**Hand-over note: visit to a sewer equipment maker**

The customer builds sewer inspection sets and sells them through dealers, who also do the repairs. They have a reel and a console. They lack a tethered pipe inspection crawler with its own lamps and a pan-and-tilt camera. They want 240 a year, 20 a month.

**The job**
- Pipes of 400 to 700 mm bore, with the camera on the pipe's axis in every size.
- Any change of set-up between sizes is done at the roadside with hex keys, and no sealed space is opened.
- 100 N of steady pull for 120 m of tether, and 18 m/min or more in every size.
- The camera turns full circle without end and swings through 180 degrees.
- From lowest to highest camera position in 35 s. If it meets the pipe's crown, it pushes with 750 N at most.

**What it meets**
- The van's drawer: 750 x 430 x 280 mm inside. Two people carry the crawler, so 32 kg at most.
- The reel gives 48 V, 200 W steady and 10 A for short peaks, with a data pair and a video pair.
- The tether's pull ends in a shackle: 10 mm pin, 16 mm between the jaws. Stuck crawlers are hauled out by it, so its anchor must bear 2,000 N.
- The nose lands first at the foot of a manhole. Its front edge takes 245 N upward and must not stay bent.
- Sewage, grease and grit. IP68 at 10 m depth, -20 to 55 °C.

**Money**
Works cost should be about EUR 6,000, ready for the dealer. They commit to one year's volume at a time, so up-front tooling has to pay back within 240 crawlers. How and where it is made is open.

The designer's answer:

## What the pipe and the manhole ask

I take 25 kg, or 245 N, as the working weight. Four cases size the structure:
- 2,000 N on the tether's anchor
- 245 N upward on the nose
- 245 N on one wheel
- the camera deck pushing on the pipe's crown

Sealed rooms see 1 bar of water at 10 m. I fill them with dry gas to 0.83 bar, so each shaft must be sealed against pressure from both sides.

## Standing in a 400 mm pipe and in a 700 mm one

| Question | Option | Result |
|---|---|---|
| Wheels | Wide 250 mm tyres only | Their shoulders run 183 mm off centre, where a 400 mm pipe is only 161 mm high. They don't fit. |
| | Narrow 164 mm wheels only | In 700 mm the raised camera stops about 12 mm short of the axis, with 38 mm under the belly on level ground. |
| | **Narrow wheels, wide ones bolted over them** | Covers the range, with 81 mm under the belly on level ground on the wide set. |
| Lift | Telescopic column | Between a chassis cover at 167 mm and a 27 mm deck, the drawer leaves 86 mm. One 200 mm stage needs more than 200. |
| | Parallel swing arms, 332 mm | The camera moves back 85 mm as it rises. |
| | **Scissor** | Folds flat and rises straight. |
| Drive | A motor at each corner | Four motors, each sized for the load that one wheel may take alone. |
| | **One motor a side, with chains** | Two motors; any wheel can use its side's full torque. |

The narrow wheels stay on their axles. Each wide wheel comes off with four M6 and its adapter with four M5, all outside the seals. A 110 mm wheel on each middle axle hangs clear of a level floor and grips when the belly crosses an edge.

## Pulling and skidding

Each 42 mm gear motor gives 5.5 N m at 82 rpm. A 2:1 bevel pair makes that 41 rpm and about 10 N m after losses, with 20 N m at peak.
- **Pull:** 2 x 10 / 0.125 = 160 N on wide tyres.
- **Turning:** at a friction of 0.6 the wheels resist with 0.6 x 245 x 0.152 = 22 N m. That takes 9.1 N m a side on the wide set and about 11 on the narrow one, or 10.5 and 13 at 28.6 kg, which is over the steady 10 but well within the peak.
- **Chain:** if one corner takes all 20 N m, the pull is 20 / 0.0205 = 976 N. An 05B chain breaks at about 4,400 N.
- **Axle:** 245 N on one wide wheel acts 65 mm outside the start of the hub's key seat: 15,900 / 259 = 61 MPa.

Two needle bearings carry each bevel pinion, so the gearbox gives only torque. All six axles use the same carrier, bearings and pair of lip seals. The lips stand back to back on a hardened sleeve: one holds gas, the other keeps water out.

## Lifting without breaking the crown

The links span 332 mm and start only 23 mm high. I estimate 45 N on the deck, so the start asks 45 x 332 / 23 = 650 N at the slider. The motor's 3 N m on a Tr12 x 3 screw gives 1,400 N at 22 % efficiency, which is a gritty screw. I take 2,300 N for a greased one. The screw locks itself, and a hexagon on its end winds the lift by hand.

That force is needed only near the fold. After 13 mm of slider travel the current limit drops, to about 600 N at the slider. The worst push on the crown is at that change: 2,300 x 95 / 319 - 45 = 640 N. The inner links are deepest at the cross, 28 mm, and see 340 x 160 / 647 = 84 MPa of bending there.

## A camera that turns without end

The head turns on a hollow spindle with a slip ring in its bore. Its motor gives 0.12 x 75 / 18 = 0.5 N m, about 0.45 after losses; tilt gets about 0.3. The drag of the lip seals is still to be measured. Both gears slip on greased clutches, meant for 0.75 and 0.5 N m and still to be measured, so a knock puts only about 0.18 N m on the small gearboxes.

## Nose and tail

The guard is 7 mm rod in two sockets. At their mouths it sees 122.5 x 169 / 33.7 = 615 MPa and bends by about 9 mm. Soft stainless would stay bent; hard-drawn 301, which yields at about 965 MPa, springs back. The tow bracket pulls in line with its two M6 screws, at 56 MPa in its ears.

## Made from stock at 20 a month

The cost aim rules out castings: a year's volume would have to carry the patterns, and every seat would still need machining. Only the solid tyres get moulds.

| Pieces | Material | Process, and what it asks |
|---|---|---|
| Chassis, covers, upper housing, lamp ring, camera bodies | 6061-T6 | milled, the fork and camera hub turned first; rounded inside corners |
| Seal carriers, rims, wheel hubs | 6061-T6 | turned, then milled or drilled |
| Axles, tie rods | 303 | turned; axle journals ground |
| Seal sleeves, spindle, trunnions | 420 | turned, hardened, ground |
| Links, side plates, rails, hooks, cowl, tow bracket | 304 | laser; flat, or open bends |
| Guard | 301, hard-drawn | bent |
| Sprockets | C45 | turned, milled, broached |
| Camera gears | C360 brass; pinions 303 | turned, hobbed |
| Bushes, rollers | phosphor bronze | turned |
| Solid tyres | NBR | moulded on their hubs |
| Chain shoes | acetal | milled |

I buy gear motors, bevel pairs, chains, bearings, seals, lead screw, slip ring, camera module and 3.00-4 turf tyres.

## Leads that cross moving joints

The 48 V leads have eight-way plugs, which don't fit the drive motors' six-way sockets. The motors' two plugs are alike, but the left one's lead, about 45 mm, is too short for the right one's socket, 115 mm away. The right motor's lead does reach the lift cable's socket, and with like plugs a swap could put 48 V into the deck's 12 V boards. So the lift cable has two-row plugs of 2 mm pitch, where the motors' have 3 mm, and no other lead uses them. Their eight ways make a row of 3 x 2 = 6 mm, as long as the motors' 2 x 3, so the sockets find room on the boards. A 5 mm cable climbs the scissor along the right inner link. Its lower gland is on the left, so the loop has the width to turn. I estimate a least bend radius of 21 mm, at the fold.

## Building and opening it

1. Slide the axles in, then fit bevel gears, motors, shoes and chains. Close the sides and fit the seals from outside.
2. Fit the boards and close the bottom. Build the lift drive on the top cover and close the top.
3. Add scissor, deck with lamps and camera, guard, bracket and wheels. Fill with gas and test under water.

The fuse comes out through its own hatch.

## Check against the hand-over note

- **Camera on axis, 400 to 700 mm:** met. In 400 mm on narrow wheels it starts 152 mm above the invert and needs 48 mm of lift; in 700 mm on wide ones it covers about 210 to 410 mm. Change over at about 550 mm.
- **Set-up with hex keys, seals untouched:** met, with 32 screws to undo.
- **100 N pull:** the drives give 160 N at worst. That takes a friction of 100 / 245 = 0.41; grip on slime is to be tested, and the treads changed if it gives less.
- **18 m/min:** met on the wide tyres, whose shoulders give about 30. Not shown in a 400 mm pipe: the narrow wheels' outer edge, which bears there, gives about 19.5 with the full 48 V at the crawler, and the voltage drop of 120 m of tether may take that 8 %. The buyer must give the tether's resistance; the remedy is a faster gear ratio.
- **Camera motion:** range met, endless and 180 degrees; turning against the seals' drag is to be tested.
- **35 s:** met; 85 mm at 3 mm/s takes 28 s.
- **750 N on the crown:** 640 N by calculation; to be tested with a freshly greased screw.
- **Drawer:** met; 665 x 382 x 251 mm in 750 x 430 x 280.
- **32 kg:** to be weighed. The working figure is 25 kg; a piece-by-piece sum gives 28.6.
- **Carried by two people:** missed, as long as the deck is no safe grip.
- **48 V, 200 W, 10 A:** to be tested. I estimate 4 A in work, which is 192 W, and 9 A at the peak of all motors. The 48 V takes four of the tether lead's eight ways, which leaves two each for data and video.
- **2,000 N anchor and shackle:** met; the ears see 56 MPa, where 304 yields at about 205, and the 12 mm plate with its 11 mm eye fits the 16 mm jaw and 10 mm pin.
- **245 N on the nose:** met by calculation at the middle of the edge, 615 MPa against 965. On one corner, a leg that took it all would see 1,230: what the front bar shares is to be worked out, then tested, and the rod thickened if it stays bent.
- **IP68 at 10 m, -20 to 55 °C:** to be tested. Against sewage, the bare 6061 beside stainless needs a coating, which isn't in the model yet.
- **EUR 6,000:** not costed. Stock material, bought drives and tyres, and the same seals on all six axles serve it.
- **240 a year:** the processes suit it; only the solid tyres need moulds, whose payback within 240 crawlers is to be costed.

Weak spots still open:
- At 28.6 kg the full weight on the nose would put about 700 MPa into the guard; the rod's yield must be certified.
- The lift cable bends to 4.2 times its diameter, which needs a cable rated for it or a wider loop, then a life test.

To be put right before any crawler goes to a dealer; the model still has a lift not sized to hold the crawler by its deck:
- The crawler must be lifted by its hooks, both at the front, and its tow bracket, never by the deck. Carriers will grip the deck all the same, so the whole lift, from screw bearings to links, must be sized to hold the crawler by it: folded, at 28.6 kg, that is (281 - 45) x 332 / 23 = 3,400 N at the slider, plus a margin for jolts, and may add weight. To be worked out are that margin and, under it, the screw bearings and their circlip, the lead nut's two screws, which the slider then pulls on, the lift housing's feet and dowels, the rails' screws, the slider pins, the pivot screws and the links.

design.py (build123d, millimetres) builds the pieces and their assembly, and ends with product, the parts list, where each made piece names the folder of its shop programs. Its other words: bodies: what moves as one, the first standing still; joins: how the copies of a body hold; joints: a tree, each at 0 in the pose drawn; stops: copies that meet at the end of a range; loops: pins that close a linkage; couples: gears, screws, belts and cables; rolls: how it runs on the floor; cables: drawn only; order: each copy with the way it comes from, and how far; show: about six seconds of the product at work; along: threaded on before the wire is fixed; yearly: how many are made in a year; spec: the ratings, loads, sizes and flows of such a product; drives: what moves each axis; tools: tool points with their payload. Part 1 of 5:

FILE: design.py
"""Tethered pipe inspection crawler: six driven axles, scissor lift, lamp ring and pan-and-tilt camera."""

import math

from build123d import *


# ---------------------------------------------------------------- standard parts and fits
PITCH = {1.6: 0.35, 2: 0.4, 2.5: 0.45, 3: 0.5, 4: 0.7, 5: 0.8, 6: 1, 8: 1.25}  # ISO 261 coarse
CLEAR = {1.6: 1.8, 2: 2.4, 2.5: 2.9, 3: 3.4, 4: 4.5, 5: 5.5, 6: 6.6}  # ISO 273 medium
CAP_HEAD = {1.6: (3, 1.6, 1.5), 2: (3.8, 2, 1.5), 2.5: (4.5, 2.5, 2), 3: (5.5, 3, 2.5), 4: (7, 4, 3), 5: (8.5, 5, 4), 6: (10, 6, 5)}  # ISO 4762: across, high, key
BUTTON_HEAD = {2.5: (4.7, 1.3, 1.5), 3: (5.7, 1.65, 2), 4: (7.6, 2.2, 2.5)}  # ISO 7380
SUNK_HEAD = 2.24  # ISO 10642 head, times the thread
DRILL_POINT, JIG_POINT = 140, 118  # of the mill's drills, and of the drill press's
LEAD = 0.4  # lead-in chamfer of seats and spigots
SEAL_LEAD, SEAL_LEAD_TURN = 0.7, 30  # depth and slope of the lead-in of a bore that an O-ring is pushed into
SLIP = 0.04  # taken off a shaft or spigot that slides in by hand
GRIP = 0.02  # taken off a bearing's seat in aluminium: N7
LIGHT_GRIP = 0.01  # on a journal (k6), in the seat of a thin ring (M7), and in the hole of a small m6 pin
GRINDING = 0.1  # left on each side of a journal by the lathe
QUENCH_R = 0.5  # inside corners of what is hardened
DOWEL_D = 4
DOWEL_SEAT, DOWEL_HOLE = DOWEL_D - LIGHT_GRIP, DOWEL_D + 0.05
CORD, GROOVE_W, GROOVE_DEEP = 2, 2.8, 1.5  # cover seals: ISO 3601 face groove for 2 mm cord
RING_CORD, RING_GROOVE_W, RING_GROOVE_DEEP = 1.5, 2, 1.15  # radial O-rings, and the camera's cover seals
FINE_CORD, FINE_GROOVE_W, FINE_GROOVE_DEEP = 1, 1.4, 0.75
GASKET_T, GASKET_FREE = 0.5, 0.6  # flat gaskets, fitted and as cut
KEY_W, KEY_L, KEY_SEAT, KEYWAY = 5, 16, 3, 2.3  # DIN 6885 A 5 x 5 x 16
BOARD_T, SPACER_H = 1.6, 3

# ---------------------------------------------------------------- wheels; stations are distances from the middle plane
TYRE_D, TYRE_W, TRACK, TREAD_BLOCKS, TREAD_DEEP = 250, 76, 306, 52, 3.5
WALL_RIBS, SHOULDER_GROOVE = ((68, 32), (99, 34.7)), (117.3, 27.6)  # radius, and distance from the tyre's middle
AXLE_Z = TYRE_D / 2
TYRE_X = TRACK / 2
BEAD_D, FLANGE_D, FLANGE_T, RIM_W = 101.6, 123, 4, 58  # bead seat of a 4 inch rim
RIM_IN, RIM_OUT = TYRE_X - RIM_W / 2, TYRE_X + RIM_W / 2
RIM_WEB, RIM_SPLIT, RIM_FLOOR, RIM_HUB = 139, 143, 148, 154
RIM_BORE, RIM_HUB_R, RIM_POCKET_R, RIM_FACE_R = 30, 22, 48, 52
SPOKES, SPOKE_W, SPOKE_TURN, SPOKE_FILLET, RIM_STEP = 8, 4.5, -15, 4.5, 2
RIM_BOLT_R, RIM_BOLTS, HUB_CAP_D, HUB_CAP_T = 36, 4, 40, 2
RIM_SCREW_R = 28  # screws from the inner side keep the rim's halves together when the wheel is off
POCKET_TURN = SPOKE_TURN + 180 / SPOKES
VALVE_TURN, VALVE_D, VALVE_X, VALVE_R = POCKET_TURN - 360 / SPOKES, 7, 152, 40
SMALL_IN, SMALL_OUT = 77, 110  # faces of the solid wheels
INNER_D, INNER_HUB_D, INNER_LUGS = 164, 120, 26
MIDDLE_D, MIDDLE_HUB_D, MIDDLE_LUGS = 110, 84, 18
HUB_SEAT, HUB_PAD, HUB_END, ADAPTER_END = 85, 97, 107, 150
WHEEL_WEB, WHEEL_BOSS, WHEEL_RIM = 89, 30, 4
CAP_D, CAP_T = 29, 6
ADAPTER_D, ADAPTER_BORE, ADAPTER_T, ADAPTER_EAR, ADAPTER_SCREW_R, ADAPTER_SCREW_SEAT = 54, 22, 11, 16, 21, 106
ADAPTER_R = RIM_BOLT_R + ADAPTER_EAR / 2

# ---------------------------------------------------------------- chassis and drive train
CHAIN_PITCH, CHAIN_ROLLER, CHAIN_TEETH, CHAIN_SPAN = 8, 5, 16, 19  # ISO 606 05B-1
AXLE_PITCH = CHAIN_PITCH * CHAIN_SPAN
SPROCKET_R = CHAIN_PITCH / 2 / math.sin(math.pi / CHAIN_TEETH)
SPROCKET_OD, SPROCKET_T, SPROCKET_HUB, SPROCKET_L, CHAIN_OFFSET, CHAIN_PLATE = 44, 2.8, 26, 18.8, 4.8, 7.1
SHOE_L, SHOE_WEB, SHOE_LIP, SHOE_GAP, SHOE_CROWN, SHOE_TRAVEL = 36, 7, 8.5, 4.6, 100, 13  # lifted by 13, a shoe takes up 2.2 of chain
SHOE_SCREWS, SHOE_PAD, WALL_POCKET, WALL_POCKET_Y, WALL_SKIN = [(-9, 5), (9, 5)], (30, 12), (28, 50), 115, 3
CHASSIS_L, CHASSIS_W, CHASSIS_H = 400, 114, 76
CHASSIS_TOP, CHASSIS_BOTTOM = AXLE_Z + CHASSIS_H / 2, AXLE_Z - CHASSIS_H / 2
BAY_W, BAY_L, BAY_R = 52, 380, 8.5
CHAIN_BAY_L, CHAIN_BAY_H, CHAIN_BAY_R, CHAIN_WALL = 362, 57, 20, 36
LEDGE_W, LEDGE_FROM, LEDGE_UNDER, LEDGE_TOP = 34, 76, 17, 22
COVER_W, COVER_T, COVER_PITCH, COVER_EDGE = 72, 4, 46, 3.4
SIDE_T, SIDE_PAD, PAD_D, PANEL_DEEP = 7, 10, 60, 3.5
SIDE_X = CHASSIS_W / 2
AXLE_D, JOURNAL_D, COLLAR_D = 15, 17, 21
BEARING_IN, BEARING_OUT = 28, 58  # inner faces of the 6002 and the 6003
WALL_SEAT, CARRIER_SEAT, AXLE_FLOAT = 32, 35 - GRIP, 0.2  # one ring of each bearing slides, so that nothing is pressed through the balls
INNER_JOURNAL, OUTER_JOURNAL = AXLE_D + LIGHT_GRIP, JOURNAL_D - 0.01  # k6, and h6 where the wheel's screw clamps the ring
SPROCKET_BORE = AXLE_D + 0.02  # passes over the inner journal
SPROCKET_X = BEARING_IN + 9 + SPROCKET_L / 2
CARRIER_PILOT, CARRIER_FLANGE, CARRIER_END, CARRIER_NOSE, CARRIER_BOLT_R = 42, 72, 84.5, 38, 25.5
CARRIER_RING, SEAL_X, SEAL_OD = 62, (69, 76), 32
SLEEVE_D, SLEEVE_BORE, SLEEVE_RING, FLINGER_T, FLINGER_GAP = 22, JOURNAL_D + 0.02, 80, 1.5, 0.3
BEVEL_M, BEVEL_PINION, BEVEL_GEAR, BEVEL_FACE, BEVEL_FROM = 2, 15, 30, 10, 11
MOTOR_X, MOTOR_Y, MOTOR_PLATE_T, MOTOR_PLATE_H, MOTOR_BOSS, MOTOR_BOLT_R, MOTOR_SHAFT = 3, 59.5, 26.5, 38, 25, 17.5, 10
PINION_BACK, PINION_SHANK, NEEDLE_OD, NEEDLE_L, MOTOR_SCREW_SUNK = 32, 18, 24, 12, 7.5  # two HK1812 carry the tooth force; the gear motor gives only torque
NEEDLE_SEAT, BOSS_DEEP = NEEDLE_OD - 0.03, MOTOR_PLATE_T - 2 * NEEDLE_L  # R6
MOTOR_KEY_W, MOTOR_KEY_L, MOTOR_KEY_SEAT, MOTOR_KEYWAY, MOTOR_KEY_Z = 3, 14, 1.8, 1.4, 17  # DIN 6885 A 3 x 3 x 14, and its middle from the motor's face
PLATE_SCREWS_AT, PLATE_DOWELS_AT = [(5, -5), (21.5, 5)], [(5, 5), (21.5, -5)]  # from the motor's face, and height
TROUGH_W, TROUGH_H, TROUGH_L, TROUGH_T, TROUGH_SCREW, RESISTOR_SCREW = 22, 16, 48, 1.5, (2.5, 46), (16, 38)
TETHER, TAIL_VALVE, FUSE_HATCH = (0, -22.5), (17, 1), (-14, 171)  # the socket lies low, clear of the shackle
TOW_T, TOW_W, TOW_EAR, TOW_REACH, TOW_EYE, TOW_EYE_Y, TOW_SCREW_X, TOW_SCREW_Z = 12, 96, 10, 37, 11, 22, 40, 26
BOARD_W, BOARD_Y, BOARD_END, BOARD_SCREW_X, BOARD_SCREW_Y = 50, 120, 184, 21, (80, 179)
CONTROL_FROM, MOTORS_FROM, PLUG_BAY, RESISTOR_NOTCH = 44, 68, (20, 20), (15, 64)
BOARD_Z = AXLE_Z + LEDGE_TOP + SPACER_H
PEG_D, PEG_EDGE, PEG_PAIR, PLUG_X, POWER_PLUG_X = 3, 4.8, 4.7, 7.5, -8.5  # Micro-Fit 3.0 sockets: the pegs' holes, and where they lie; six ways have one peg, and the eight ways for 48 V a pair; the lift cable's sockets, of 2 mm pitch, have none

# ---------------------------------------------------------------- guard
GUARD_D, GUARD_X, GUARD_FRONT, GUARD_JOG, GUARD_DROP, GUARD_R = 7, 67.5, -384, -254, 14, 10
GUARD_JOG_TURN = 50  # the step is two open bends
CLAMP_Y, CLAMP_T, CLAMP_EARS, CLAMP_NOSE, CLAMP_SCREW_Z, CLAMP_SUNK = -192, 11, (16, 56), (23, 20), 21, 5  # lengths and heights; the nose counts from the screws
SOCKET_D, SOCKET_L, SOCKET_SCREW = GUARD_D + 0.1, 27, 8  # the set screws stand this far behind the socket's mouth
CLAMP_FRONT, SOCKET_X = CLAMP_Y - CLAMP_NOSE[0], SIDE_X + SIDE_T + CLAMP_T / 2

# ---------------------------------------------------------------- lift
PIN_FRONT, PIN_REAR, PIN_LOW, PIN_HIGH, LIFT_STROKE = -182, 150, 190, 213, 200
LINK_L = math.hypot(PIN_REAR - PIN_FRONT, PIN_HIGH - PIN_LOW)
LINK_TURN = math.degrees(math.atan2(PIN_HIGH - PIN_LOW, PIN_REAR - PIN_FRONT))
SLIDER_TRAVEL = PIN_REAR - PIN_FRONT - math.sqrt(LINK_L**2 - (PIN_HIGH - PIN_LOW + LIFT_STROKE) ** 2)
CROSS_Y, CROSS_Z = (PIN_FRONT + PIN_REAR) / 2, (PIN_LOW + PIN_HIGH) / 2
LINK_T, LINK_END, INNER_LINK_X, OUTER_LINK_X = 5, 18, 38, 44
INNER_WAIST, OUTER_WAIST = 28, 38  # deepest at the cross, where the bending is greatest when the deck meets a pipe's crown
PIVOT_D, BUSH_D, BUSH_FLANGE, BUSH_PLAY, LINK_HOLE, TIE_D, TIE_THREAD, SLOT_W = 8, 10, 15, 0.1, 6.05, 12, 9, 10.2
BUSH_GRIP, END_PLAY, LINK_PLAY, SLIDER_PIN_L, SLIDER_PIN_X = 0.04, 0.25, 0.15, 40, 20.5
RAIL_X, RAIL_T, RAIL_FOOT, RAIL_TOP, RAIL_FRONT, RAIL_REAR = 56, 3, 38, 200, -200, 172
RAIL_HOLE_D, RAIL_HOLE_Z, RAIL_HOLE_Y, RAIL_HOLE_PITCH, RAIL_HOLES = 13, 186, 123, 25, 8
RAIL_SCREW_X = 44.5
HOOK_X, HOOK_T, HOOK_SCREWS = 62, 6, [(-176, 178), (-144, 178)]
SLIDER_W, SLIDER_L, NUT_D, NUT_SCREW_X, OVERRUN = 73.8, 20, 18, 14, 1
SLIDER_PIN_SEAT = SLIDER_W / 2 - SLIDER_PIN_X + 1.5
SLIDER_H = 2 * (PIN_HIGH - PIN_LOW) - TIE_D  # folded, the front tie rod lies on the slider and takes the load off the screw
MAGNET_D, MAGNET_X, MAGNET_SUNK = 10, 14, 0.5  # one in the slider's underside and one in its top, both north up
HALL_Y = (-179, -90)  # linear Hall sensors on the motor board, beside the lower magnet where the current limit falls and where the lift is up
LEAD_D, LEAD_PITCH, LEAD_END, LEAD_SHOULDER, LEAD_PIN = 12, 3, -200, -34, -6  # DIN 103 Tr12 x 3
LEAD_JOURNAL, LEAD_SLEEVE, LEAD_RING, LEAD_HEXAGON, WIPER_D, WIPER_T = 10, 15, -46, (7, 6), 16, 3
LIFT_W, LIFT_H, LIFT_FRONT, LIFT_REAR, LIFT_WALL, LIFT_MOTOR_Y = 50, 46, 3, 136, 13, 19
LIFT_BORE, LIFT_PILOT, LIFT_BOSS, LIFT_BOLT_R, LIFT_NOSE, LIFT_FLANGE_T, LIFT_CAP_T = 37, 36, 22, 14, -50.5, 6, 4
LIFT_CORNERS = [(x, z) for x in (-19.5, 19.5) for z in (-17, 17)]
LIFT_FEET = [(x, y) for x in (-15.5, 15.5) for y in (26, 108)]
LIFT_DOWELS = [(15.5, 42), (-15.5, 92)]
LIFT_WIRE_Y, LOW_GLAND = 122, (17, -62)
LIFT_CABLE_D, CLIP_SPOTS, CLIP_T, CLIP_LEGS, CLIP_W, CLIP_REACH = 5, [(-60, 0), (80, 0)], 1.2, 2.6, 10, 10.5  # two P-clips hold the cable along the right inner link, across from both glands
COUPLING_FROM, COUPLING_L, COUPLING_D, COUPLING_SCREW, COUPLING_BORE, COUPLING_SLOT = -8.5, 23, 16, 8, 8.02, (3.1, 5)

# ---------------------------------------------------------------- upper housing and lamp ring
DECK_W, DECK_FRONT, DECK_REAR, DECK_BOTTOM, DECK_TOP, LID_T, LID_BEVEL = 100, -209, -2, 224, 248, 3, 1.2
DECK_L, DECK_Y, DECK_PORT_Z = DECK_REAR - DECK_FRONT, (DECK_REAR + DECK_FRONT) / 2, 236
DECK_ROOM_W, DECK_ROOM_L, DECK_FLOOR = 80, 179, 3
LID_SCREWS = [(s * x, y) for s in (-1, 1) for x, y in ((34, -98.5), (46.4, -40), (46.4, 40), (34, 98.5))]
PLATE_T, PLATE_BOTTOM = 3, 202
PLATE_SCREWS = [(y, z) for y in (-200, -11) for z in (230, 240)]
EAR_Y, EAR_Z, EAR_PITCH, EAR_TOP, EAR_W = -129, 230, 30, 235, (76, 44)  # behind the hook an ear ties the strip over the roller's slot to the upper housing
EAR_SCREWS = [(EAR_Y + s * EAR_PITCH / 2, EAR_Z) for s in (-1, 1)]
COWL_T, COWL_FRONT, COWL_REAR, COWL_NOTCH = 1.2, 1, 167, (46, 33)
COWL_SCREWS = [(9, 242.5), (158, 229)]
HIGH_GLAND_X, PORT_D = 24, 10
RING_SCREW_X, RING_DOWEL_X = (-HIGH_GLAND_X, HIGH_GLAND_X), (-13, 13)  # the driver comes through the holes of the gland and the plug
DRIVER_W, DRIVER_L, DRIVER_HOLES, DRIVER_BOSS = 48, 90, (28, 52), 5
DRIVER_Y = -140.5  # folded, the board's Hall sensor lies over the slider's upper magnet
CAMERA_Z = 169
RING_BACK, RING_WING, RING_FLOOR, RING_FRONT = 0, 8, 17, 20.5  # ahead of the upper housing
RING_R, RING_WEB = 46, -22
RING_HALF = [(33, 79, 8), (65, 45, 8), (65, -40, 8), (54, -52, 6), (30, -52, 4.5), (30, -35)]
LAMP_R, LAMP_TURNS, LAMP_D, LAMP_CONE, LAMP_COVER_T, LAMP_BEVEL = 61, (22, 58, 128), 17, 2.5, 7, 1
LAMP_EDGE_SCREWS = [(s * 61.3, z) for s in (-1, 1) for z in (19, -20)]  # their counterbores run out at the edge
LAMP_SCREWS = [(0, 71)] + [(s * x, z) for s in (-1, 1) for x, z in ((44, 55), (35, -47))] + LAMP_EDGE_SCREWS
LAMP_HEAD_D, LAMP_HEAD_SUNK = 5.2, 3
LAMP_WAY, LAMP_LOBE, LAMP_BEND = (48, 67, 58), 11.3, 5  # the cord's line: inner and outer radius and half width, its radius round a lamp, and in the hollows
LAMP_LAND = 2  # from that line to the board's channel
LAMP_SEAT, LAMP_SEAT_DEEP, LAMP_RING_Z = LAMP_D + 2 * RING_GROOVE_DEEP, 4, 2.1  # a window's seat in the back of the cover, and its O-ring
WINDOW_FOOT, WINDOW_PLAY, LED_ROOM = 13, 0.25, (7, 1.5)
LAMP_WIRE_Z, CABLE_WAY_Y, CABLE_WAY_D = 62, 6.8, 9
RING_NOTCHES, NOTCH_DEEP = (22, 2, -18), 5.5

# ---------------------------------------------------------------- camera; stations run rearward from the tilt axis
CAMERA_Y, ROLL, TILT, TILT_RANGE = -330, 35, 42, 90
FORK_R, FORK_W, FORK_GAP, ARM_H, FORK_TIP, FORK_REAR, FORK_SHOULDER, FORK_SWING = 45, 69, 55, 62, -36, 89, 45, 47
FORK_FLOOR, FORK_ROOM, FORK_LOBE = 49.5, (58, 40), (40, 70)
RIB_GROOVE_W, RIB_GROOVES, SLOPE_GROOVE = 5, ((10.5, 41), (21, 37)), 2
DIMPLE_D, DIMPLE_DEEP, DIMPLE_Y, DIMPLE_TURN = 4, 2, 83, 37  # blind holes at the barrel's rear, beside the outer grooves
FORK_COVER_T, FORK_COVER_H, FORK_COVER_FLAT, FORK_NOSE, NOSE_RECESS, FORK_COVER_SEAT = 7.5, 58, 36, -20, 1, 2.5
GEAR_BAY, GEAR_BAY_Y, GEAR_BAY_DEEP = (89, 36.6, 16), 25.5, 5.3
FORK_COVER_SCREWS = [(y, z) for y in (-11, 19, 83) for z in (-23.3, 23.3)]
HUB_SCREWS = [(0, 40), (0, -40)] + [(x, z) for x in (-25.5, 25.5) for z in (-28.5, 28.5)]
HUB_DOWELS, HUB_EARS, HEAD_DESICCANT = [(-31.7, 10), (31.7, -10)], [(-13, 24), (13, 24), (-13, -24)], (9, -28)
HUB_R, HUB_FRONT, HUB_REAR, HUB_BOSS, HUB_SKIN = 44, 69, 103, 44, 1.5
SPINDLE_D, SPINDLE_LAND, SPINDLE_FLANGE, SPINDLE_FLANGE_T, SPINDLE_PILOT, SPINDLE_BOLT_R, SPINDLE_NOSE = 25, 30, 39, 4, 18, 16, 69.2
SPINDLE_SEAT = DECK_FRONT - RING_FLOOR - CAMERA_Y
ROLL_BEARINGS, ROLL_SEAL, ROLL_SEAL_W, ROLL_GEAR_FACE, ROLL_SCREW_R = (69, 81.5), 89.5, 5, 62.5, 9
ROLL_GEAR_T, ROLL_CLUTCH_D, ROLL_SPRING = 4.6, 35, (39.6, 25.5, 0.5, 0.85)  # slips at 0.75 N m; the spring's outside, bore, gauge and fitted height
CLUTCH_PLATE_D, CLUTCH_PLATE_T, CLUTCH_BORE = 30, 2, 8
ROLL_SPRING_SEAT = ROLL_GEAR_FACE + CLUTCH_PLATE_T
TILT_CLUTCH_FACE, TILT_CLUTCH_D, TILT_STUB, TILT_WEB, TILT_SPRING = 36, 26, 10, 1.2, (20, 10.2, 0.5, 0.7)  # slips at 0.5 N m
SLIP_RING_D, SLIP_RING_FRONT, SLIP_RING_REAR, SPINDLE_BORE, HEAD_PLUG = 12.5, 71, 90.5, 9, (94, 100.5, 106.5)
SLIP_RING_SEAT = SLIP_RING_D + 0.1
SPINDLE_JOURNAL = SPINDLE_D - 0.01  # h6: the clutch hub clamps the inner rings
HOME_R, HOME_TURN, HOME_D, HOME_L = 9, 210, 4, 3
MODULE, PINION_TEETH, ROLL_TEETH, IDLER_TEETH, TILT_TEETH, GEAR_T, BACKLASH = 0.6, 18, 75, 31, 54, 3, 0.06
ROLL_MOTOR_Z = MODULE * (PINION_TEETH + ROLL_TEETH) / 2
TILT_MOTOR, TILT_GEAR_X, TILT_SCREW_SUNK, MOTOR_PLATE_GAUGE, STANDOFF_L = (56, -10.5), 35.6, 2, 1.5, 10
TRUNNION_D, TRUNNION_STEM, TRUNNION_BORE, TRUNNION_FLAT, TRUNNION_FLAT_W = 12, 10, 5.5, 0.8, 3.4  # the stem's O-ring passes through the lips untouched
TRUNNION_FROM, TRUNNION_SCREW, TRUNNION_RING, TRUNNION_STEP, ARM_BEARING_X = 15.5, 18, 21.2, 23.3, 30.5
TRUNNION_LAND = TRUNNION_D - 0.01  # h6
ARM_SEAT, PIN_SEAT = 18 - LIGHT_GRIP, 3 - LIGHT_GRIP  # for a 6701 and for the dowel pins
CARTRIDGE_D, CARTRIDGE_FLANGE, CARTRIDGE_FLANGE_T, CARTRIDGE_MOUTH = 20, 22, 1, 12.6
CARTRIDGE_NOSE, CARTRIDGE_RING, TILT_SEAL_X, TILT_SEAL_OD, TILT_SEAL_W = 23.5, 29.1, 27.2, 16, 3
POD_RECESS_D, POD_RECESS_X = CARTRIDGE_D + 0.6, CARTRIDGE_NOSE - 0.5  # round the cartridge's nose: a labyrinth against grit
PINION_BORE, PINION_FLAT, IDLER_BORE, IDLER_BOSS = 3.05, 1.03, 3.05, 0.9
STOP_R, STOP_DEEP, WIRE_PORT, FILL_PORT_Y, FILL_SUNK = 14, 3, (54, 9), 62, 5
CAMERA_BOARD_Y = HUB_FRONT - MOTOR_PLATE_GAUGE - STANDOFF_L
POD_W, POD_FACE, POD_BACK_R, POD_END, POD_ROOM, POD_SHELF, POD_FLOOR = 54, 22.5, 34, 42.5, (41, 40), 12, -24
POD_SCREWS = [(x, z) for x in (-21, 21) for z in (-24.7, 24.7)]
FACE_T, LENS_RING_D, LENS_RING_H, LENS_STEP, LENS_D = 3, 34, 2.5, (27, 0.5), 22
LENS_GLASS, LENS_GLASS_T, LENS_SEAT_DEEP, RETAINER_D, RETAINER_T, RETAINER_SCREW_R = 24, 2, 4, 35, 1.5, 15
LENS_SEAT, LENS_PLAY = LENS_GLASS + 2 * RING_GROOVE_DEEP, 0.12  # the retainer seats on the faceplate, and never clamps the glass
POD_LAMP_Z, POD_LAMP_W, POD_LAMP_H, POD_LAMP_SEAT, POD_LAMP_FLOOR, POD_LAMP_LEDGE = 32.3, 35, 16, 15, 10, 1.5
WINDOW_REBATE, WINDOW_BOND, POD_SEAL = 1.2, 0.3, (49.8, 44.2, 12)
POD_WIRE_D, POD_WIRE_SLANT, POD_WIRE_L = 3, 30, 17
MODULE_SCREWS, MODULE_ROOM, FOCUS_TRAVEL = [(-9, -16.2), (9, 16.2)], (2 * TRUNNION_FROM, 26), 2


# ================================================================ sketches and cutters that many pieces share
def outline(points, plane=Plane.XY):
    """A closed outline; a third number rounds that corner, or chamfers it if negative."""
    corners = []
    for before, point, after in zip(points[-1:] + points[:-1], points, points[1:] + points[:1]):
        p, size = Vector(*point[:2]), point[2] if len(point) > 2 else 0
        a, b = (Vector(*before[:2]) - p).normalized(), (Vector(*after[:2]) - p).normalized()
        half = math.radians(a.get_angle(b)) / 2
        if size > 0:
            corners.append([p + a * (size / math.tan(half)), p + (a + b).normalized() * (size / math.sin(half) - size), p + b * (size / math.tan(half))])
        else:
            corners.append([p - a * size, p - b * size] if size else [p])
    edges = []
    for corner, following in zip(corners, corners[1:] + corners[:1]):
        if len(corner) > 1:
            edges.append(Edge.make_three_point_arc(*corner) if len(corner) == 3 else Edge.make_line(*corner))
        if (following[0] - corner[-1]).length > 1e-6:
            edges.append(Edge.make_line(corner[-1], following[0]))
    return plane * Face(Wire(edges))


def section(points):
    """Half section (radius, height) of a piece that is turned about Z."""
    return outline(points, Plane.XZ)


def rounded(width, height, radius):
    return [(x * width / 2, y * height / 2, radius) for x, y in ((1, 1), (-1, 1), (-1, -1), (1, -1))]


def mirrored(half):
    return half + [(-p[0], *p[1:]) for p in half[::-1]]


def polar(radius, degrees):
    return radius * math.cos(math.radians(degrees)), radius * math.sin(math.radians(degrees))


def bolt_circle(radius, count, start=45):
    return [polar(radius, start + k * 360 / count) for k in range(count)]


def grid(width, height):
    return [p[:2] for p in rounded(width, height, 0)]


def spun(points):
    return Solid.revolve(section(points), 360, Axis.Z)


def point_length(d, point=DRILL_POINT):
    return d / 2 / math.tan(math.radians(point / 2))


def drilled(d, depth, lead=0, flat=False, point=DRILL_POINT):
    """A hole with its mouth at the origin, running down Z."""
    mouth = [(d / 2 + lead, 0), (d / 2, -lead)] if lead else [(d / 2, 0)]
    return spun([(0, 0), *mouth, (d / 2, -depth), (0, -depth - (0 if flat else point_length(d, point)))])


def seal_bore(d, depth):
    """A flat-bottomed bore with the long lead-in that an O-ring needs."""
    return spun([(0, 0), (d / 2 + SEAL_LEAD * math.tan(math.radians(SEAL_LEAD_TURN)), 0), (d / 2, -SEAL_LEAD), (d / 2, -depth), (0, -depth)])


def tapped(m, depth):
    """A blind thread; its core hole runs two pitches deeper."""
    core, full = m - PITCH[m], depth + 2 * PITCH[m]
    return spun([(0, 0), (m / 2, 0), (m / 2, -depth), (core / 2, -depth), (core / 2, -full), (0, -full - point_length(core))])


def countersunk(m, depth):
    return drilled(CLEAR[m], depth, (SUNK_HEAD * m + 0.1 - CLEAR[m]) / 2, flat=True)


def counterbored(m, d, sunk, depth):
    return spun([(0, 0), (d / 2, 0), (d / 2, -sunk), (CLEAR[m] / 2, -sunk), (CLEAR[m] / 2, -depth), (0, -depth)])


def cut(cutter, plane, spots=((0, 0),)):
    """Takes the cutter out of the piece in hand, at each spot of the plane."""
    add([cutter.moved(plane.location * Pos(*spot)) for spot in spots], mode=Mode.SUBTRACT)


def level(z, way=1):
    return Plane((0, 0, z), x_dir=(1, 0, 0), z_dir=(0, 0, way))


def flank(x, way=1):
    """A face across X that looks toward way; spots on it are (way * y, z)."""
    return Plane((x, 0, 0), x_dir=(0, way, 0), z_dir=(way, 0, 0))


def end(y, way=-1):
    """A face across Y that looks toward way; spots on it are (-way * x, z)."""
    return Plane((0, y, 0), x_dir=(-way, 0, 0), z_dir=(0, way, 0))


def turned_round(spots, way):
    return [(way * u, *rest) for u, *rest in spots]


def from_below(spots):
    """The same spots on a level face that looks down."""
    return [(x, -y) for x, y in spots]


def seal_groove(width, height, radius, wide=GROOVE_W, deep=GROOVE_DEEP):
    """The groove for a cord that runs round a rounded rectangle."""
    outer, inner = (outline(rounded(width + s * wide, height + s * wide, radius + s * wide / 2)) for s in (1, -1))
    return Solid.extrude(Face(outer.outer_wire(), [inner.outer_wire()]), (0, 0, -deep))


def ring_groove(r, z, way=1, deep=RING_GROOVE_DEEP, width=RING_GROOVE_W):
    """The corners of a groove in a turned outline, which runs up (1) or down (-1) there."""
    return [(r, z - way * width / 2), (r - deep, z - way * width / 2), (r - deep, z + way * width / 2), (r, z + way * width / 2)]


def keyway(bore, z0, z1, width=KEY_W, deep=KEYWAY):
    return Solid.make_box(width, bore / 2 + deep, z1 - z0, Plane((-width / 2, 0, z0)))


def key_shape(width, length, height):
    """A round-ended key or its seat: long in Z, standing on Y = 0."""
    return Solid.extrude(outline(rounded(width, length, width / 2), Plane.XZ), (0, height, 0))


def involute(teeth, module, radius, backlash):
    """Half the angle that a 20 degree tooth spans at this radius."""
    pitch, inv = module * teeth / 2, lambda a: math.tan(a) - a
    base = pitch * math.cos(math.radians(20))
    return math.degrees((math.pi * module / 2 - backlash) / (2 * pitch) + inv(math.radians(20)) - inv(math.acos(min(base / radius, 1))))


def gear_outline(teeth, plane=Plane.XY):
    """Spur gear with a tooth on +X."""
    root, tip = MODULE * (teeth / 2 - 1.25), MODULE * (teeth / 2 + 1)
    foot = max(root, MODULE * teeth / 2 * math.cos(math.radians(20)))
    radii, edges = (foot, (foot + tip) / 2, tip), []
    for k in range(teeth):
        rise, fall, following = ([polar(r, (k + n) * 360 / teeth + s * involute(teeth, MODULE, r, BACKLASH)) for r in radii] for n, s in ((0, -1), (0, 1), (1, -1)))
        floor = [fall[0], *([(x * root / foot, y * root / foot) for x, y in (fall[0], following[0])] if foot > root else []), following[0]]
        edges += [Edge.make_three_point_arc(*rise), Edge.make_line(rise[2], fall[2]), Edge.make_three_point_arc(*fall[::-1])]
        edges += [Edge.make_line(a, b) for a, b in zip(floor, floor[1:])]
    return plane * Face(Wire(edges))


def gear_radius(teeth):
    return MODULE * teeth / 2


def tip_radius(teeth):
    return gear_radius(teeth) + MODULE


# ================================================================ chassis
AXLES_Y = (-AXLE_PITCH, 0, AXLE_PITCH)
COVER_ROW = [k * COVER_PITCH for k in range(-4, 5)]
COVER_SCREWS = [(s * (COVER_W / 2 - COVER_EDGE), y) for s in (-1, 1) for y in COVER_ROW] + grid(COVER_PITCH, CHASSIS_L - 2 * COVER_EDGE)
SIDE_SCREWS = [(y, s * (CHASSIS_H / 2 - COVER_EDGE)) for s in (-1, 1) for y in COVER_ROW]
SIDE_END_SCREWS = grid(CHASSIS_L - 12, 18)
SIDE_DOWELS = [(s * 3.5 * COVER_PITCH, CHASSIS_H / 2 - COVER_EDGE) for s in (-1, 1)]  # above on the left and below on the right: one cover fits both sides, one way round
CLAMP_SCREWS = [(CLAMP_Y, s * CLAMP_SCREW_Z) for s in (-1, 1)]
RAIL_SCREW_Y = [(k + 0.5) * COVER_PITCH for k in (-4, -2, 1, 3)]
BAY_SEAL = (BAY_W + 4.8, BAY_L + 4.8, BAY_R + 2.4)
SIDE_SEAL = (CHAIN_BAY_L + 4.8, CHAIN_BAY_H + 4.8, CHAIN_BAY_R + 2.4)
LIFT_SEAL = (LIFT_W - 6, LIFT_REAR - LIFT_FRONT - 6, 6)
BOARD_SCREWS = [(x * BOARD_SCREW_X, s * y) for s in (-1, 1) for y in BOARD_SCREW_Y for x in (-1, 1)]
COVER_DOWELS = [(s * (COVER_W / 2 - COVER_EDGE), s * 3.5 * COVER_PITCH) for s in (-1, 1)]
WALL_SCREWS, WALL_DOWELS = ([(s * (MOTOR_Y - y), z) for s in (-1, 1) for y, z in spots] for spots in (PLATE_SCREWS_AT, PLATE_DOWELS_AT))
SHOE_SEATS = [(-AXLE_PITCH / 2, SPROCKET_X + CHAIN_OFFSET - SHOE_GAP - SHOE_WEB), (AXLE_PITCH / 2, SPROCKET_X - CHAIN_OFFSET + SHOE_GAP)]  # of the outer and the inner chain: place along the wall, and station


def make_chassis():
    """One billet: a bay for motors and boards, open above and below, and a chain bay in each side."""
    top = CHASSIS_H / 2
    with BuildPart() as chassis:
        extrude(outline(rounded(CHASSIS_W, CHASSIS_L, 0), level(-top)), CHASSIS_H, dir=(0, 0, 1))
        extrude(outline(rounded(BAY_W, BAY_L, BAY_R), level(LEDGE_TOP)), top, dir=(0, 0, 1), mode=Mode.SUBTRACT)
        extrude(outline(rounded(BAY_W, BAY_L, BAY_R), level(LEDGE_UNDER)), CHASSIS_H, dir=(0, 0, -1), mode=Mode.SUBTRACT)
        window = [(LEDGE_W / 2, BAY_L / 2, BAY_R), (LEDGE_W / 2, LEDGE_FROM), (BAY_W / 2, LEDGE_FROM, BAY_R)]  # between the ledges for the boards
        extrude(outline(mirrored(window + [(x, -y, *r) for x, y, *r in window[::-1]])), top, dir=(0, 0, 1), mode=Mode.SUBTRACT)
        cut(drilled(3, LEDGE_TOP - LEDGE_UNDER, flat=True), level(LEDGE_TOP), BOARD_SCREWS)
        for way in (1, -1):
            cut(seal_groove(*BAY_SEAL), level(way * top, way))
            cut(tapped(3, 7), level(way * top, way), COVER_SCREWS)
            side, wall = flank(way * SIDE_X, way), flank(way * CHAIN_WALL, way)
            extrude(outline(rounded(CHAIN_BAY_L, CHAIN_BAY_H, CHAIN_BAY_R), wall), SIDE_X, dir=(way, 0, 0), mode=Mode.SUBTRACT)
            for along, seat in SHOE_SEATS:
                with BuildSketch(wall), Locations((along, SHOE_SCREWS[0][1])):
                    SlotOverall(*SHOE_PAD)
                extrude(amount=seat - CHAIN_WALL)
                cut(tapped(4, 9.4), flank(way * seat, way), [(along + u, z) for u, z in SHOE_SCREWS])
            with BuildSketch(wall), GridLocations(2 * WALL_POCKET_Y, 0, 2, 1):
                RectangleRounded(*WALL_POCKET, 8.5)  # lightening pockets
            extrude(amount=BAY_W / 2 + WALL_SKIN - CHAIN_WALL, mode=Mode.SUBTRACT)
            cut(seal_groove(*SIDE_SEAL), side)
            cut(tapped(3, 8), side, SIDE_SCREWS + SIDE_END_SCREWS)
            cut(tapped(5, 13.5), side, turned_round(CLAMP_SCREWS, way))
            cut(drilled(PIN_SEAT, 8, LEAD), side, [(y, way * z) for y, z in SIDE_DOWELS])
            seat, through = BEARING_IN - AXLE_FLOAT - CHAIN_WALL, BAY_W / 2 - CHAIN_WALL
            cut(spun([(0, 0), (WALL_SEAT / 2, 0), (WALL_SEAT / 2, seat), (14, seat), (14, through), (0, through)]), wall, [(y, 0) for y in AXLES_Y])
            cut(drilled(WALL_SEAT, 1, LEAD, flat=True), wall, [(y, 0) for y in AXLES_Y])
            cut(countersunk(4, -through), wall, WALL_SCREWS)
            cut(drilled(DOWEL_SEAT, -through, LEAD, flat=True), wall, WALL_DOWELS)
        cut(tapped(4, 6.2), level(top), [(s * RAIL_SCREW_X, y) for s in (-1, 1) for y in RAIL_SCREW_Y])
        cut(drilled(PIN_SEAT, 7, LEAD), level(top), COVER_DOWELS)
        tail, tail_wall = end(CHASSIS_L / 2, 1), (CHASSIS_L - BAY_L) / 2
        cut(drilled(20, tail_wall, flat=True), tail, [TETHER])  # M20 x 1.5 for the tether socket
        cut(drilled(10, tail_wall + 4, flat=True), tail, [TAIL_VALVE])  # M10 x 1 for the fill valve
        cut(tapped(6, 12), tail, [(s * TOW_SCREW_X, TOW_SCREW_Z) for s in (-1, 1)])
    return chassis.part


def make_bottom_cover():
    with BuildPart() as cover:
        extrude(outline(rounded(COVER_W, CHASSIS_L, 5)), COVER_T, dir=(0, 0, 1))
        cut(drilled(CLEAR[3], COVER_T), level(COVER_T), COVER_SCREWS)
    return cover.part


def make_top_cover():
    plain = make_bottom_cover()
    with BuildPart() as cover:
        add(plain)
        cut(drilled(CLEAR[4], COVER_T), level(COVER_T), LIFT_FEET)
        cut(drilled(8, COVER_T, LEAD), level(COVER_T), [(0, LIFT_WIRE_Y)])
        cut(drilled(12, COVER_T), level(COVER_T), [LOW_GLAND])  # M12 x 1.5
        cut(drilled(16, COVER_T), level(COVER_T), [FUSE_HATCH])  # M16 x 1.5: the fuse comes out through it
        cut(drilled(3.05, COVER_T), level(COVER_T), COVER_DOWELS + LIFT_DOWELS)
    return cover.part


def make_side_cover():
    axles = [(y, 0) for y in AXLES_Y]
    with BuildPart() as cover:
        extrude(outline(rounded(CHASSIS_L, CHASSIS_H, 3)), SIDE_T, dir=(0, 0, 1))
        with BuildSketch(), Locations(*axles):
            Circle(PAD_D / 2)
        extrude(amount=SIDE_PAD)
        with BuildSketch(level(SIDE_T)), GridLocations(AXLE_PITCH, 0, 2, 1):
            RectangleRounded(76, 50, 10)  # lightening panels
        extrude(amount=-PANEL_DEEP, mode=Mode.SUBTRACT)
        cut(drilled(CARRIER_PILOT, SIDE_PAD, LEAD, flat=True), level(SIDE_PAD), axles)
        cut(tapped(4, 6.2), level(SIDE_PAD), [(y + u, v) for y in AXLES_Y for u, v in bolt_circle(CARRIER_BOLT_R, 4)])
        cut(drilled(CLEAR[3], SIDE_T), level(SIDE_T), SIDE_SCREWS + SIDE_END_SCREWS)
        cut(drilled(CLEAR[5], SIDE_T), level(SIDE_T), CLAMP_SCREWS)
        cut(drilled(3.05, SIDE_T), level(SIDE_T), SIDE_DOWELS)
    return cover.part


def make_seal_carrier():
    pilot, seat, flange = (CARRIER_PILOT - SLIP) / 2, BEARING_OUT + 10, SIDE_X + SIDE_PAD
    with BuildPart() as carrier:
        revolve(section([(CARRIER_SEAT / 2, SIDE_X, -LEAD), (pilot, SIDE_X, -LEAD), *ring_groove(pilot, CARRIER_RING), (pilot, flange), (PAD_D / 2, flange), (PAD_D / 2, CARRIER_FLANGE, -0.5),
                         (CARRIER_NOSE / 2, CARRIER_FLANGE), (CARRIER_NOSE / 2, CARRIER_END, -1), (SEAL_OD / 2, CARRIER_END, -LEAD), (SEAL_OD / 2, seat), (CARRIER_SEAT / 2, seat)]), Axis.Z)
        cut(drilled(CLEAR[4], CARRIER_FLANGE - flange), level(CARRIER_FLANGE), bolt_circle(CARRIER_BOLT_R, 4))
    return carrier.part


def make_seal_sleeve(stock=0):
    """The lips run on it; its flange throws off grit, and is the shoulder that the wheel is clamped against."""
    land, bore, flinger, start = SLEEVE_D / 2 + stock, SLEEVE_BORE / 2 - stock, SEAL_OD / 2 - FLINGER_GAP, BEARING_OUT + 10
    with BuildPart() as sleeve:
        revolve(section([(bore, start, -LEAD - stock), (SLEEVE_D / 2 - 0.8, start), (land, start + 2 + 2.5 * stock), (land, HUB_SEAT - FLINGER_T, QUENCH_R - stock), (flinger, HUB_SEAT - FLINGER_T), (flinger, HUB_SEAT),
                         (bore, HUB_SEAT), *ring_groove(bore, SLEEVE_RING, -1, bore - JOURNAL_D / 2 - RING_GROOVE_DEEP)]), Axis.Z)
    return sleeve.part


WHEEL_KEY_X = (HUB_SEAT + HUB_END) / 2
BEVEL_KEY_X = (BEVEL_FROM + BEARING_IN) / 2
AXLE_END = HUB_END - 0.5  # short of the cap, so that the screw clamps the wheel


def axle_outline(start, stock):
    """From the inner bearing out to the wheel's end; stock is what the grinder takes off."""
    inner, outer, collar = INNER_JOURNAL / 2 + stock, OUTER_JOURNAL / 2 + stock, SPROCKET_X + SPROCKET_L / 2
    seat = inner if stock else (SPROCKET_BORE - SLIP) / 2
    step = [] if stock else [(inner, BEARING_IN + 9), (seat, BEARING_IN + 9)]
    return [start, *step, (seat, collar), (COLLAR_D / 2, collar), (COLLAR_D / 2, BEARING_OUT), (outer, BEARING_OUT),
            (outer, HUB_SEAT - 0.5, -0.8 - stock), ((AXLE_D - SLIP) / 2, HUB_SEAT - 0.5), ((AXLE_D - SLIP) / 2, AXLE_END, -0.8), (0, AXLE_END)]


def key_seats(stations):
    cut(key_shape(KEY_W, KEY_L, KEY_W), Plane.XY, [(0, AXLE_D / 2 - KEY_SEAT, x) for x in stations])


def make_wheel_axle(stock=0):
    with BuildPart() as axle:
        revolve(section([(0, BEARING_IN - 1), *axle_outline((INNER_JOURNAL / 2 + stock, BEARING_IN - 1, -LEAD - stock), stock)]), Axis.Z)
        key_seats((SPROCKET_X, WHEEL_KEY_X))
        cut(tapped(6, 16), level(AXLE_END))
    return axle.part


def make_drive_axle(stock=0):
    journal, tip = INNER_JOURNAL / 2 + stock, BEVEL_FROM - 2.3
    seat = journal if stock else (AXLE_D - SLIP) / 2
    with BuildPart() as axle:
        revolve(section([(0, tip), (seat, tip, -0.3 - stock), *ring_groove(seat, BEVEL_FROM - 0.55, deep=seat - 7.15, width=1.1),  # DIN 471 groove
                         *([] if stock else [(seat, BEARING_IN)]), *axle_outline((journal, BEARING_IN), stock)]), Axis.Z)
        key_seats((BEVEL_KEY_X, SPROCKET_X, WHEEL_KEY_X))
        cut(tapped(6, 16), level(AXLE_END))
    return axle.part


def sprocket_outline(plane):
    """ISO 606 tooth form: a roller's seat between two flanks; a gap lies on +Y."""
    seat, step, edges = 0.51 * CHAIN_ROLLER, 360 / CHAIN_TEETH, []
    lip = Vector(SPROCKET_R, 0) + Vector(*polar(seat, 120))
    tip = Vector(*polar(SPROCKET_OD / 2, 8.8))
    for k in range(CHAIN_TEETH):
        a, b, c, d, e, f = (Vector(v.X, s * v.Y).rotate(Axis.Z, 90 + (k + n) * step) for v, s, n in
                            ((tip, -1, 0), (lip, -1, 0), (Vector(SPROCKET_R - seat, 0), 1, 0), (lip, 1, 0), (tip, 1, 0), (tip, -1, 1)))
        edges += [Edge.make_line(a, b), Edge.make_three_point_arc(b, c, d), Edge.make_line(d, e), Edge.make_three_point_arc(e, polar(SPROCKET_OD / 2, 90 + (k + 0.5) * step), f)]
    return plane * Face(Wire(edges))


def sprocket(rows, teeth=True):
    half = SPROCKET_L / 2
    with BuildPart() as wheel:
        revolve(section([(SPROCKET_BORE / 2, -half, -LEAD), (10, -half), (SPROCKET_HUB / 2, 1 - half), (SPROCKET_HUB / 2, half - 1), (10, half), (SPROCKET_BORE / 2, half, -LEAD)]), Axis.Z)
        for z in rows:
            with BuildSketch(level(z - SPROCKET_T / 2)):
                add(sprocket_outline(Plane.XY)) if teeth else Circle(SPROCKET_OD / 2)
                Circle(AXLE_D / 2 + 1, mode=Mode.SUBTRACT)
            extrude(amount=SPROCKET_T)
        if teeth:
            add(keyway(AXLE_D, -half, half), mode=Mode.SUBTRACT)
    return wheel.part


def make_sprocket(teeth=True):
    return sprocket([-CHAIN_OFFSET], teeth)


def make_double_sprocket(teeth=True):
    return sprocket([-CHAIN_OFFSET, CHAIN_OFFSET], teeth)


def make_chain_shoe():
    """Its crowned lip lifts the chain's lower run, and slots set how far; the origin is on the line of the axles."""
    crown, foot, top = -SPROCKET_R - CHAIN_PLATE / 2 - 0.02, 0.3 - CHAIN_BAY_H / 2, SHOE_SCREWS[0][1] + SHOE_PAD[1] / 2
    side = rounded(SHOE_L, 0, 1)
    with BuildPart() as shoe:
        extrude(outline([(x, y, r) for (x, _, r), y in zip(side, (top, top, foot, foot))], level(-SHOE_WEB)), SHOE_WEB + SHOE_LIP, dir=(0, 0, 1))
        with BuildSketch():
            Rectangle(2 * SHOE_L, -2 * foot)
            with Locations((0, crown - SHOE_CROWN)):
                Circle(SHOE_CROWN, mode=Mode.SUBTRACT)
        extrude(amount=SHOE_LIP, mode=Mode.SUBTRACT)
        with BuildSketch(), Locations(*[(x, y - SHOE_TRAVEL / 2) for x, y in SHOE_SCREWS]):
            SlotCenterToCenter(SHOE_TRAVEL, CLEAR[4], 90)
        extrude(amount=-SHOE_WEB, mode=Mode.SUBTRACT)
    return shoe.part

def make_motor_plate():
    """Holds the gear motor at its back, and the pinion's two needle bearings in line with it."""
    front, axis, half = level(MOTOR_PLATE_T), [(-MOTOR_X, 0)], (BAY_W - 0.05) / 2
    with BuildPart() as plate:
        extrude(outline(rounded(2 * half, MOTOR_PLATE_H, -4.5)), MOTOR_PLATE_T, dir=(0, 0, 1))
        cut(drilled(NEEDLE_SEAT, MOTOR_PLATE_T, LEAD, flat=True), front, axis)
        cut(drilled(MOTOR_BOSS + 0.05, BOSS_DEEP, LEAD, flat=True), level(0, -1), axis)
        cut(counterbored(4, 8, MOTOR_SCREW_SUNK, MOTOR_PLATE_T), front, [(x - MOTOR_X, y) for x, y in bolt_circle(MOTOR_BOLT_R, 4)])
        for way in (1, -1):
            cut(tapped(4, 7.2), flank(way * half, way), [(way * y, z) for z, y in PLATE_SCREWS_AT])
            cut(drilled(DOWEL_HOLE, 7.5, LEAD), flank(way * half, way), [(way * y, z) for z, y in PLATE_DOWELS_AT])
        cut(tapped(3, 5.5), end(MOTOR_PLATE_H / 2, 1), [(-x, MOTOR_Y - y) for x, y in (TROUGH_SCREW, RESISTOR_SCREW)])
    return plate.part


TROUGH_SCREWS = [(s * TROUGH_SCREW[0], s * TROUGH_SCREW[1]) for s in (-1, 1)]


def make_cable_trough():
    """Lies on the motor plates, and keeps the leads out of the bevel gears."""
    half, inner = TROUGH_W / 2, TROUGH_W / 2 - TROUGH_T
    with BuildPart() as trough:
        extrude(outline(mirrored([(half, 0, 2 * TROUGH_T), (half, TROUGH_H), (inner, TROUGH_H), (inner, TROUGH_T, TROUGH_T)]), end(-TROUGH_L / 2)), TROUGH_L, dir=(0, 1, 0))
        extrude(outline([(-TROUGH_L / 2, 0), (TROUGH_L / 2, 0), (TROUGH_L / 2, TROUGH_H, 5), (-TROUGH_L / 2, TROUGH_H, 5)], flank(-half)), TROUGH_W, dir=(1, 0, 0), mode=Mode.INTERSECT)
        extrude(outline(rounded(TROUGH_W - 6 * TROUGH_T, 2 * TROUGH_SCREW[1] + 10, 3)), TROUGH_T, dir=(0, 0, 1))
        cut(drilled(CLEAR[3], TROUGH_T), level(TROUGH_T), TROUGH_SCREWS)
    return trough.part


def make_tow_bracket():
    """Takes the tether's pull through a shackle, in line with its two screws, and leaves the plug slack."""
    with BuildPart() as bracket:
        extrude(outline(mirrored([(TOW_W / 2, 0, 1.5), (TOW_W / 2, TOW_EAR, 1.5), (26, TOW_EAR, 8), (9, TOW_REACH, 14)])), TOW_T, dir=(0, 0, 1))
        cut(drilled(TOW_EYE, TOW_T, flat=True), level(TOW_T), [(0, TOW_EYE_Y)])
        cut(drilled(CLEAR[6], TOW_EAR, flat=True), end(0), [(s * TOW_SCREW_X, TOW_T / 2) for s in (-1, 1)])
    return bracket.part


def guard_path():
    run = GUARD_DROP / math.tan(math.radians(GUARD_JOG_TURN)) / 2
    leg = [(SOCKET_X, CLAMP_FRONT + SOCKET_L, 0), (SOCKET_X, GUARD_JOG + run, 0), (GUARD_X, GUARD_JOG - run, -GUARD_DROP), (GUARD_X, GUARD_FRONT, -GUARD_DROP)]
    return leg + [(-x, y, z) for x, y, z in leg[::-1]]


def make_guard():
    with BuildPart() as guard:
        with BuildLine() as path:
            FilletPolyline(*guard_path(), radius=GUARD_R)
        with BuildSketch(Plane(guard_path()[0], z_dir=(0, 1, 0))):
            Circle(GUARD_D / 2)
        sweep(path=path.line)
    return guard.part


def make_guard_clamp():
    """Lies flat on the side cover, over two of its screws. The rod bottoms in a long socket, and two set screws pinch it; X runs along the product."""
    ear, high, nose = CLAMP_EARS[0] / 2, CLAMP_EARS[1] / 2, CLAMP_NOSE[1] / 2
    upper = [(ear, high, 5), (-ear, high, 5), (-ear, nose, 4.5), (-CLAMP_NOSE[0], nose, 2)]
    with BuildPart() as clamp:
        extrude(outline(upper + [(x, -y, r) for x, y, r in upper[::-1]]), CLAMP_T, dir=(0, 0, 1))
        cut(counterbored(5, 9.5, CLAMP_SUNK, CLAMP_T), level(CLAMP_T), [(0, z) for _, z in CLAMP_SCREWS])
        cut(drilled(7, 2, flat=True), level(0, -1), [(y - CLAMP_Y, z) for y, z in SIDE_END_SCREWS if y < 0])
        cut(drilled(SOCKET_D, SOCKET_L, LEAD), flank(-CLAMP_NOSE[0], -1), [(0, CLAMP_T / 2)])
        cut(drilled(5, 2 * nose, flat=True), end(-nose), [(SOCKET_SCREW - CLAMP_NOSE[0], CLAMP_T / 2)])  # M5
    return clamp.part


# ================================================================ wheels
ADAPTER_SCREWS, RIM_SCREWS = (bolt_circle(r, RIM_BOLTS, POCKET_TURN + 180 / RIM_BOLTS) for r in (ADAPTER_SCREW_R, RIM_SCREW_R))


def solid_hub(d, milled, pad=False):
    """A rim on a thin web; its inner side stands over the seal carrier's nose. A large wheel's adapter is screwed to the pad."""
    rim = d / 2 - WHEEL_RIM
    with BuildPart() as hub:
        revolve(section([(AXLE_D / 2, HUB_SEAT, -0.3), (rim, HUB_SEAT), (rim, SMALL_IN, -0.5), (d / 2, SMALL_IN), (d / 2, SMALL_OUT), (rim, SMALL_OUT, -0.5), (rim, HUB_END), (AXLE_D / 2, HUB_END, -LEAD)]), Axis.Z)
        if milled:
            for floor, boss in [(HUB_PAD, WHEEL_BOSS - SLIP), (WHEEL_WEB, ADAPTER_D)] if pad else [(WHEEL_WEB, WHEEL_BOSS)]:
                with BuildSketch(level(floor)):
                    Circle(rim)
                    Circle(boss / 2, mode=Mode.SUBTRACT)
                extrude(amount=HUB_END - floor, mode=Mode.SUBTRACT)
            if pad:
                cut(drilled(5, HUB_PAD - HUB_SEAT, flat=True), level(HUB_PAD), ADAPTER_SCREWS)  # M5
            add(keyway(AXLE_D, HUB_SEAT, HUB_END), mode=Mode.SUBTRACT)
    return hub.part


def make_inner_hub(milled=True):
    return solid_hub(INNER_HUB_D, milled, pad=True)


def make_middle_hub(milled=True):
    return solid_hub(MIDDLE_HUB_D, milled)


def solid_tyre(d, hub_d, lugs, band=7, deep=8):
    """A plain band on the inner side, and lugs that taper outward to suit a pipe's wall."""
    r, gap, low, high = d / 2, math.pi * d / lugs / 2, SMALL_IN + 1, SMALL_OUT - 1  # the mould closes on the hub's ends
    with BuildPart() as tyre:
        revolve(section([(hub_d / 2, low), (r, low), (r - 1, high - 13, 12), (r - deep + 2, high), (hub_d / 2, high)]), Axis.Z)
        with BuildSketch(level(low + band)), PolarLocations(r, lugs):
            RectangleRounded(2 * deep, gap, 2.5)
        extrude(amount=high - low, mode=Mode.SUBTRACT)
    return tyre.part


def make_inner_tyre():
    return solid_tyre(INNER_D, INNER_HUB_D, INNER_LUGS)


def make_middle_tyre():
    return solid_tyre(MIDDLE_D, MIDDLE_HUB_D, MIDDLE_LUGS)


RIM_BOLT_SPOTS = bolt_circle(RIM_BOLT_R, RIM_BOLTS, POCKET_TURN)


def make_wheel_adapter(milled=True):
    """Stands over the small wheel's cap, and comes off with the large wheel when the pipe is narrow."""
    pilot, flange, room = (RIM_BORE - SLIP) / 2, RIM_WEB - ADAPTER_T, HUB_END + CAP_T + 1
    with BuildPart() as adapter:
        revolve(section([(WHEEL_BOSS / 2, HUB_PAD, -0.8), (ADAPTER_D / 2, HUB_PAD, -0.5), (ADAPTER_D / 2, flange), (ADAPTER_R + 0.5, flange), (ADAPTER_R + 0.5, RIM_WEB),
                         (pilot, RIM_WEB), (pilot, ADAPTER_END, -0.8), (ADAPTER_BORE / 2, ADAPTER_END), (ADAPTER_BORE / 2, room), (WHEEL_BOSS / 2, room)]), Axis.Z)
        if milled:
            with BuildSketch(level(HUB_PAD)):
                Circle(ADAPTER_D / 2 + 1)
                for turn in (0, 90):
                    SlotOverall(2 * ADAPTER_R, ADAPTER_EAR, POCKET_TURN + turn)
                offset(amount=6.5)
                offset(amount=-6.5)
            extrude(amount=ADAPTER_END - HUB_PAD, mode=Mode.INTERSECT)
            cut(drilled(6, ADAPTER_T, flat=True), level(RIM_WEB), RIM_BOLT_SPOTS)  # M6
            cut(counterbored(5, 9.5, RIM_WEB - ADAPTER_SCREW_SEAT, RIM_WEB - HUB_PAD), level(RIM_WEB), ADAPTER_SCREWS)
    return adapter.part


def make_wheel_cap():
    with BuildPart() as cap:
        revolve(section([(0, 0), (CAP_D / 2, 0, -0.3), (CAP_D / 2, CAP_T, -1), (0, CAP_T)]), Axis.Z)
        cut(countersunk(6, CAP_T), level(CAP_T))
    return cap.part


def make_hub_cap():
    """Pressed into the outer rim's bore."""
    spigot, foot = RIM_BORE / 2 + GRIP, ADAPTER_END + 0.5 - RIM_HUB
    with BuildPart() as cap:
        revolve(section([(0, foot), (spigot, foot, -LEAD), (spigot, 0), (HUB_CAP_D / 2, 0), (HUB_CAP_D / 2, HUB_CAP_T, 1.5), (0, HUB_CAP_T)]), Axis.Z)
    return cap.part


def make_inner_rim():
    with BuildPart() as rim:
        revolve(section([(RIM_BORE / 2, RIM_WEB, -LEAD), (ADAPTER_R + 2, RIM_WEB), (ADAPTER_R + 2, RIM_IN, -1), (FLANGE_D / 2, RIM_IN, 1.5), (FLANGE_D / 2, RIM_IN + FLANGE_T, 1.5),
                         (BEAD_D / 2, RIM_IN + FLANGE_T), (BEAD_D / 2, RIM_SPLIT, -0.5), (RIM_BORE / 2, RIM_SPLIT)]), Axis.Z)
        cut(drilled(CLEAR[6], RIM_SPLIT - RIM_WEB, flat=True), level(RIM_SPLIT), RIM_BOLT_SPOTS)
        cut(countersunk(5, RIM_SPLIT - RIM_WEB), level(RIM_WEB, -1), from_below(RIM_SCREWS))
    return rim.part


def spoke_pocket(r):
    """The room between two spokes, from the hub out to this radius."""
    with BuildSketch() as pocket:
        Circle(r)
        Circle(RIM_HUB_R, mode=Mode.SUBTRACT)
        apex = SPOKE_W / 2 / math.sin(math.pi / SPOKES)
        add(outline([(apex, 0), *((apex + x, y) for x, y in (polar(FLANGE_D, s * 180 / SPOKES) for s in (-1, 1)))]), mode=Mode.INTERSECT)
        fillet(pocket.vertices(), SPOKE_FILLET)
    return pocket.sketch.face().rotate(Axis.Z, POCKET_TURN)


VALVE_SLOT_TOP = VALVE_X + VALVE_D / 2 + 1


def valve_slot():
    return (Rot(0, 0, VALVE_TURN) * Pos(VALVE_R + 10, 0, RIM_SPLIT)) * outline(rounded(VALVE_D + 22, VALVE_D + 2, VALVE_D / 2 + 1))
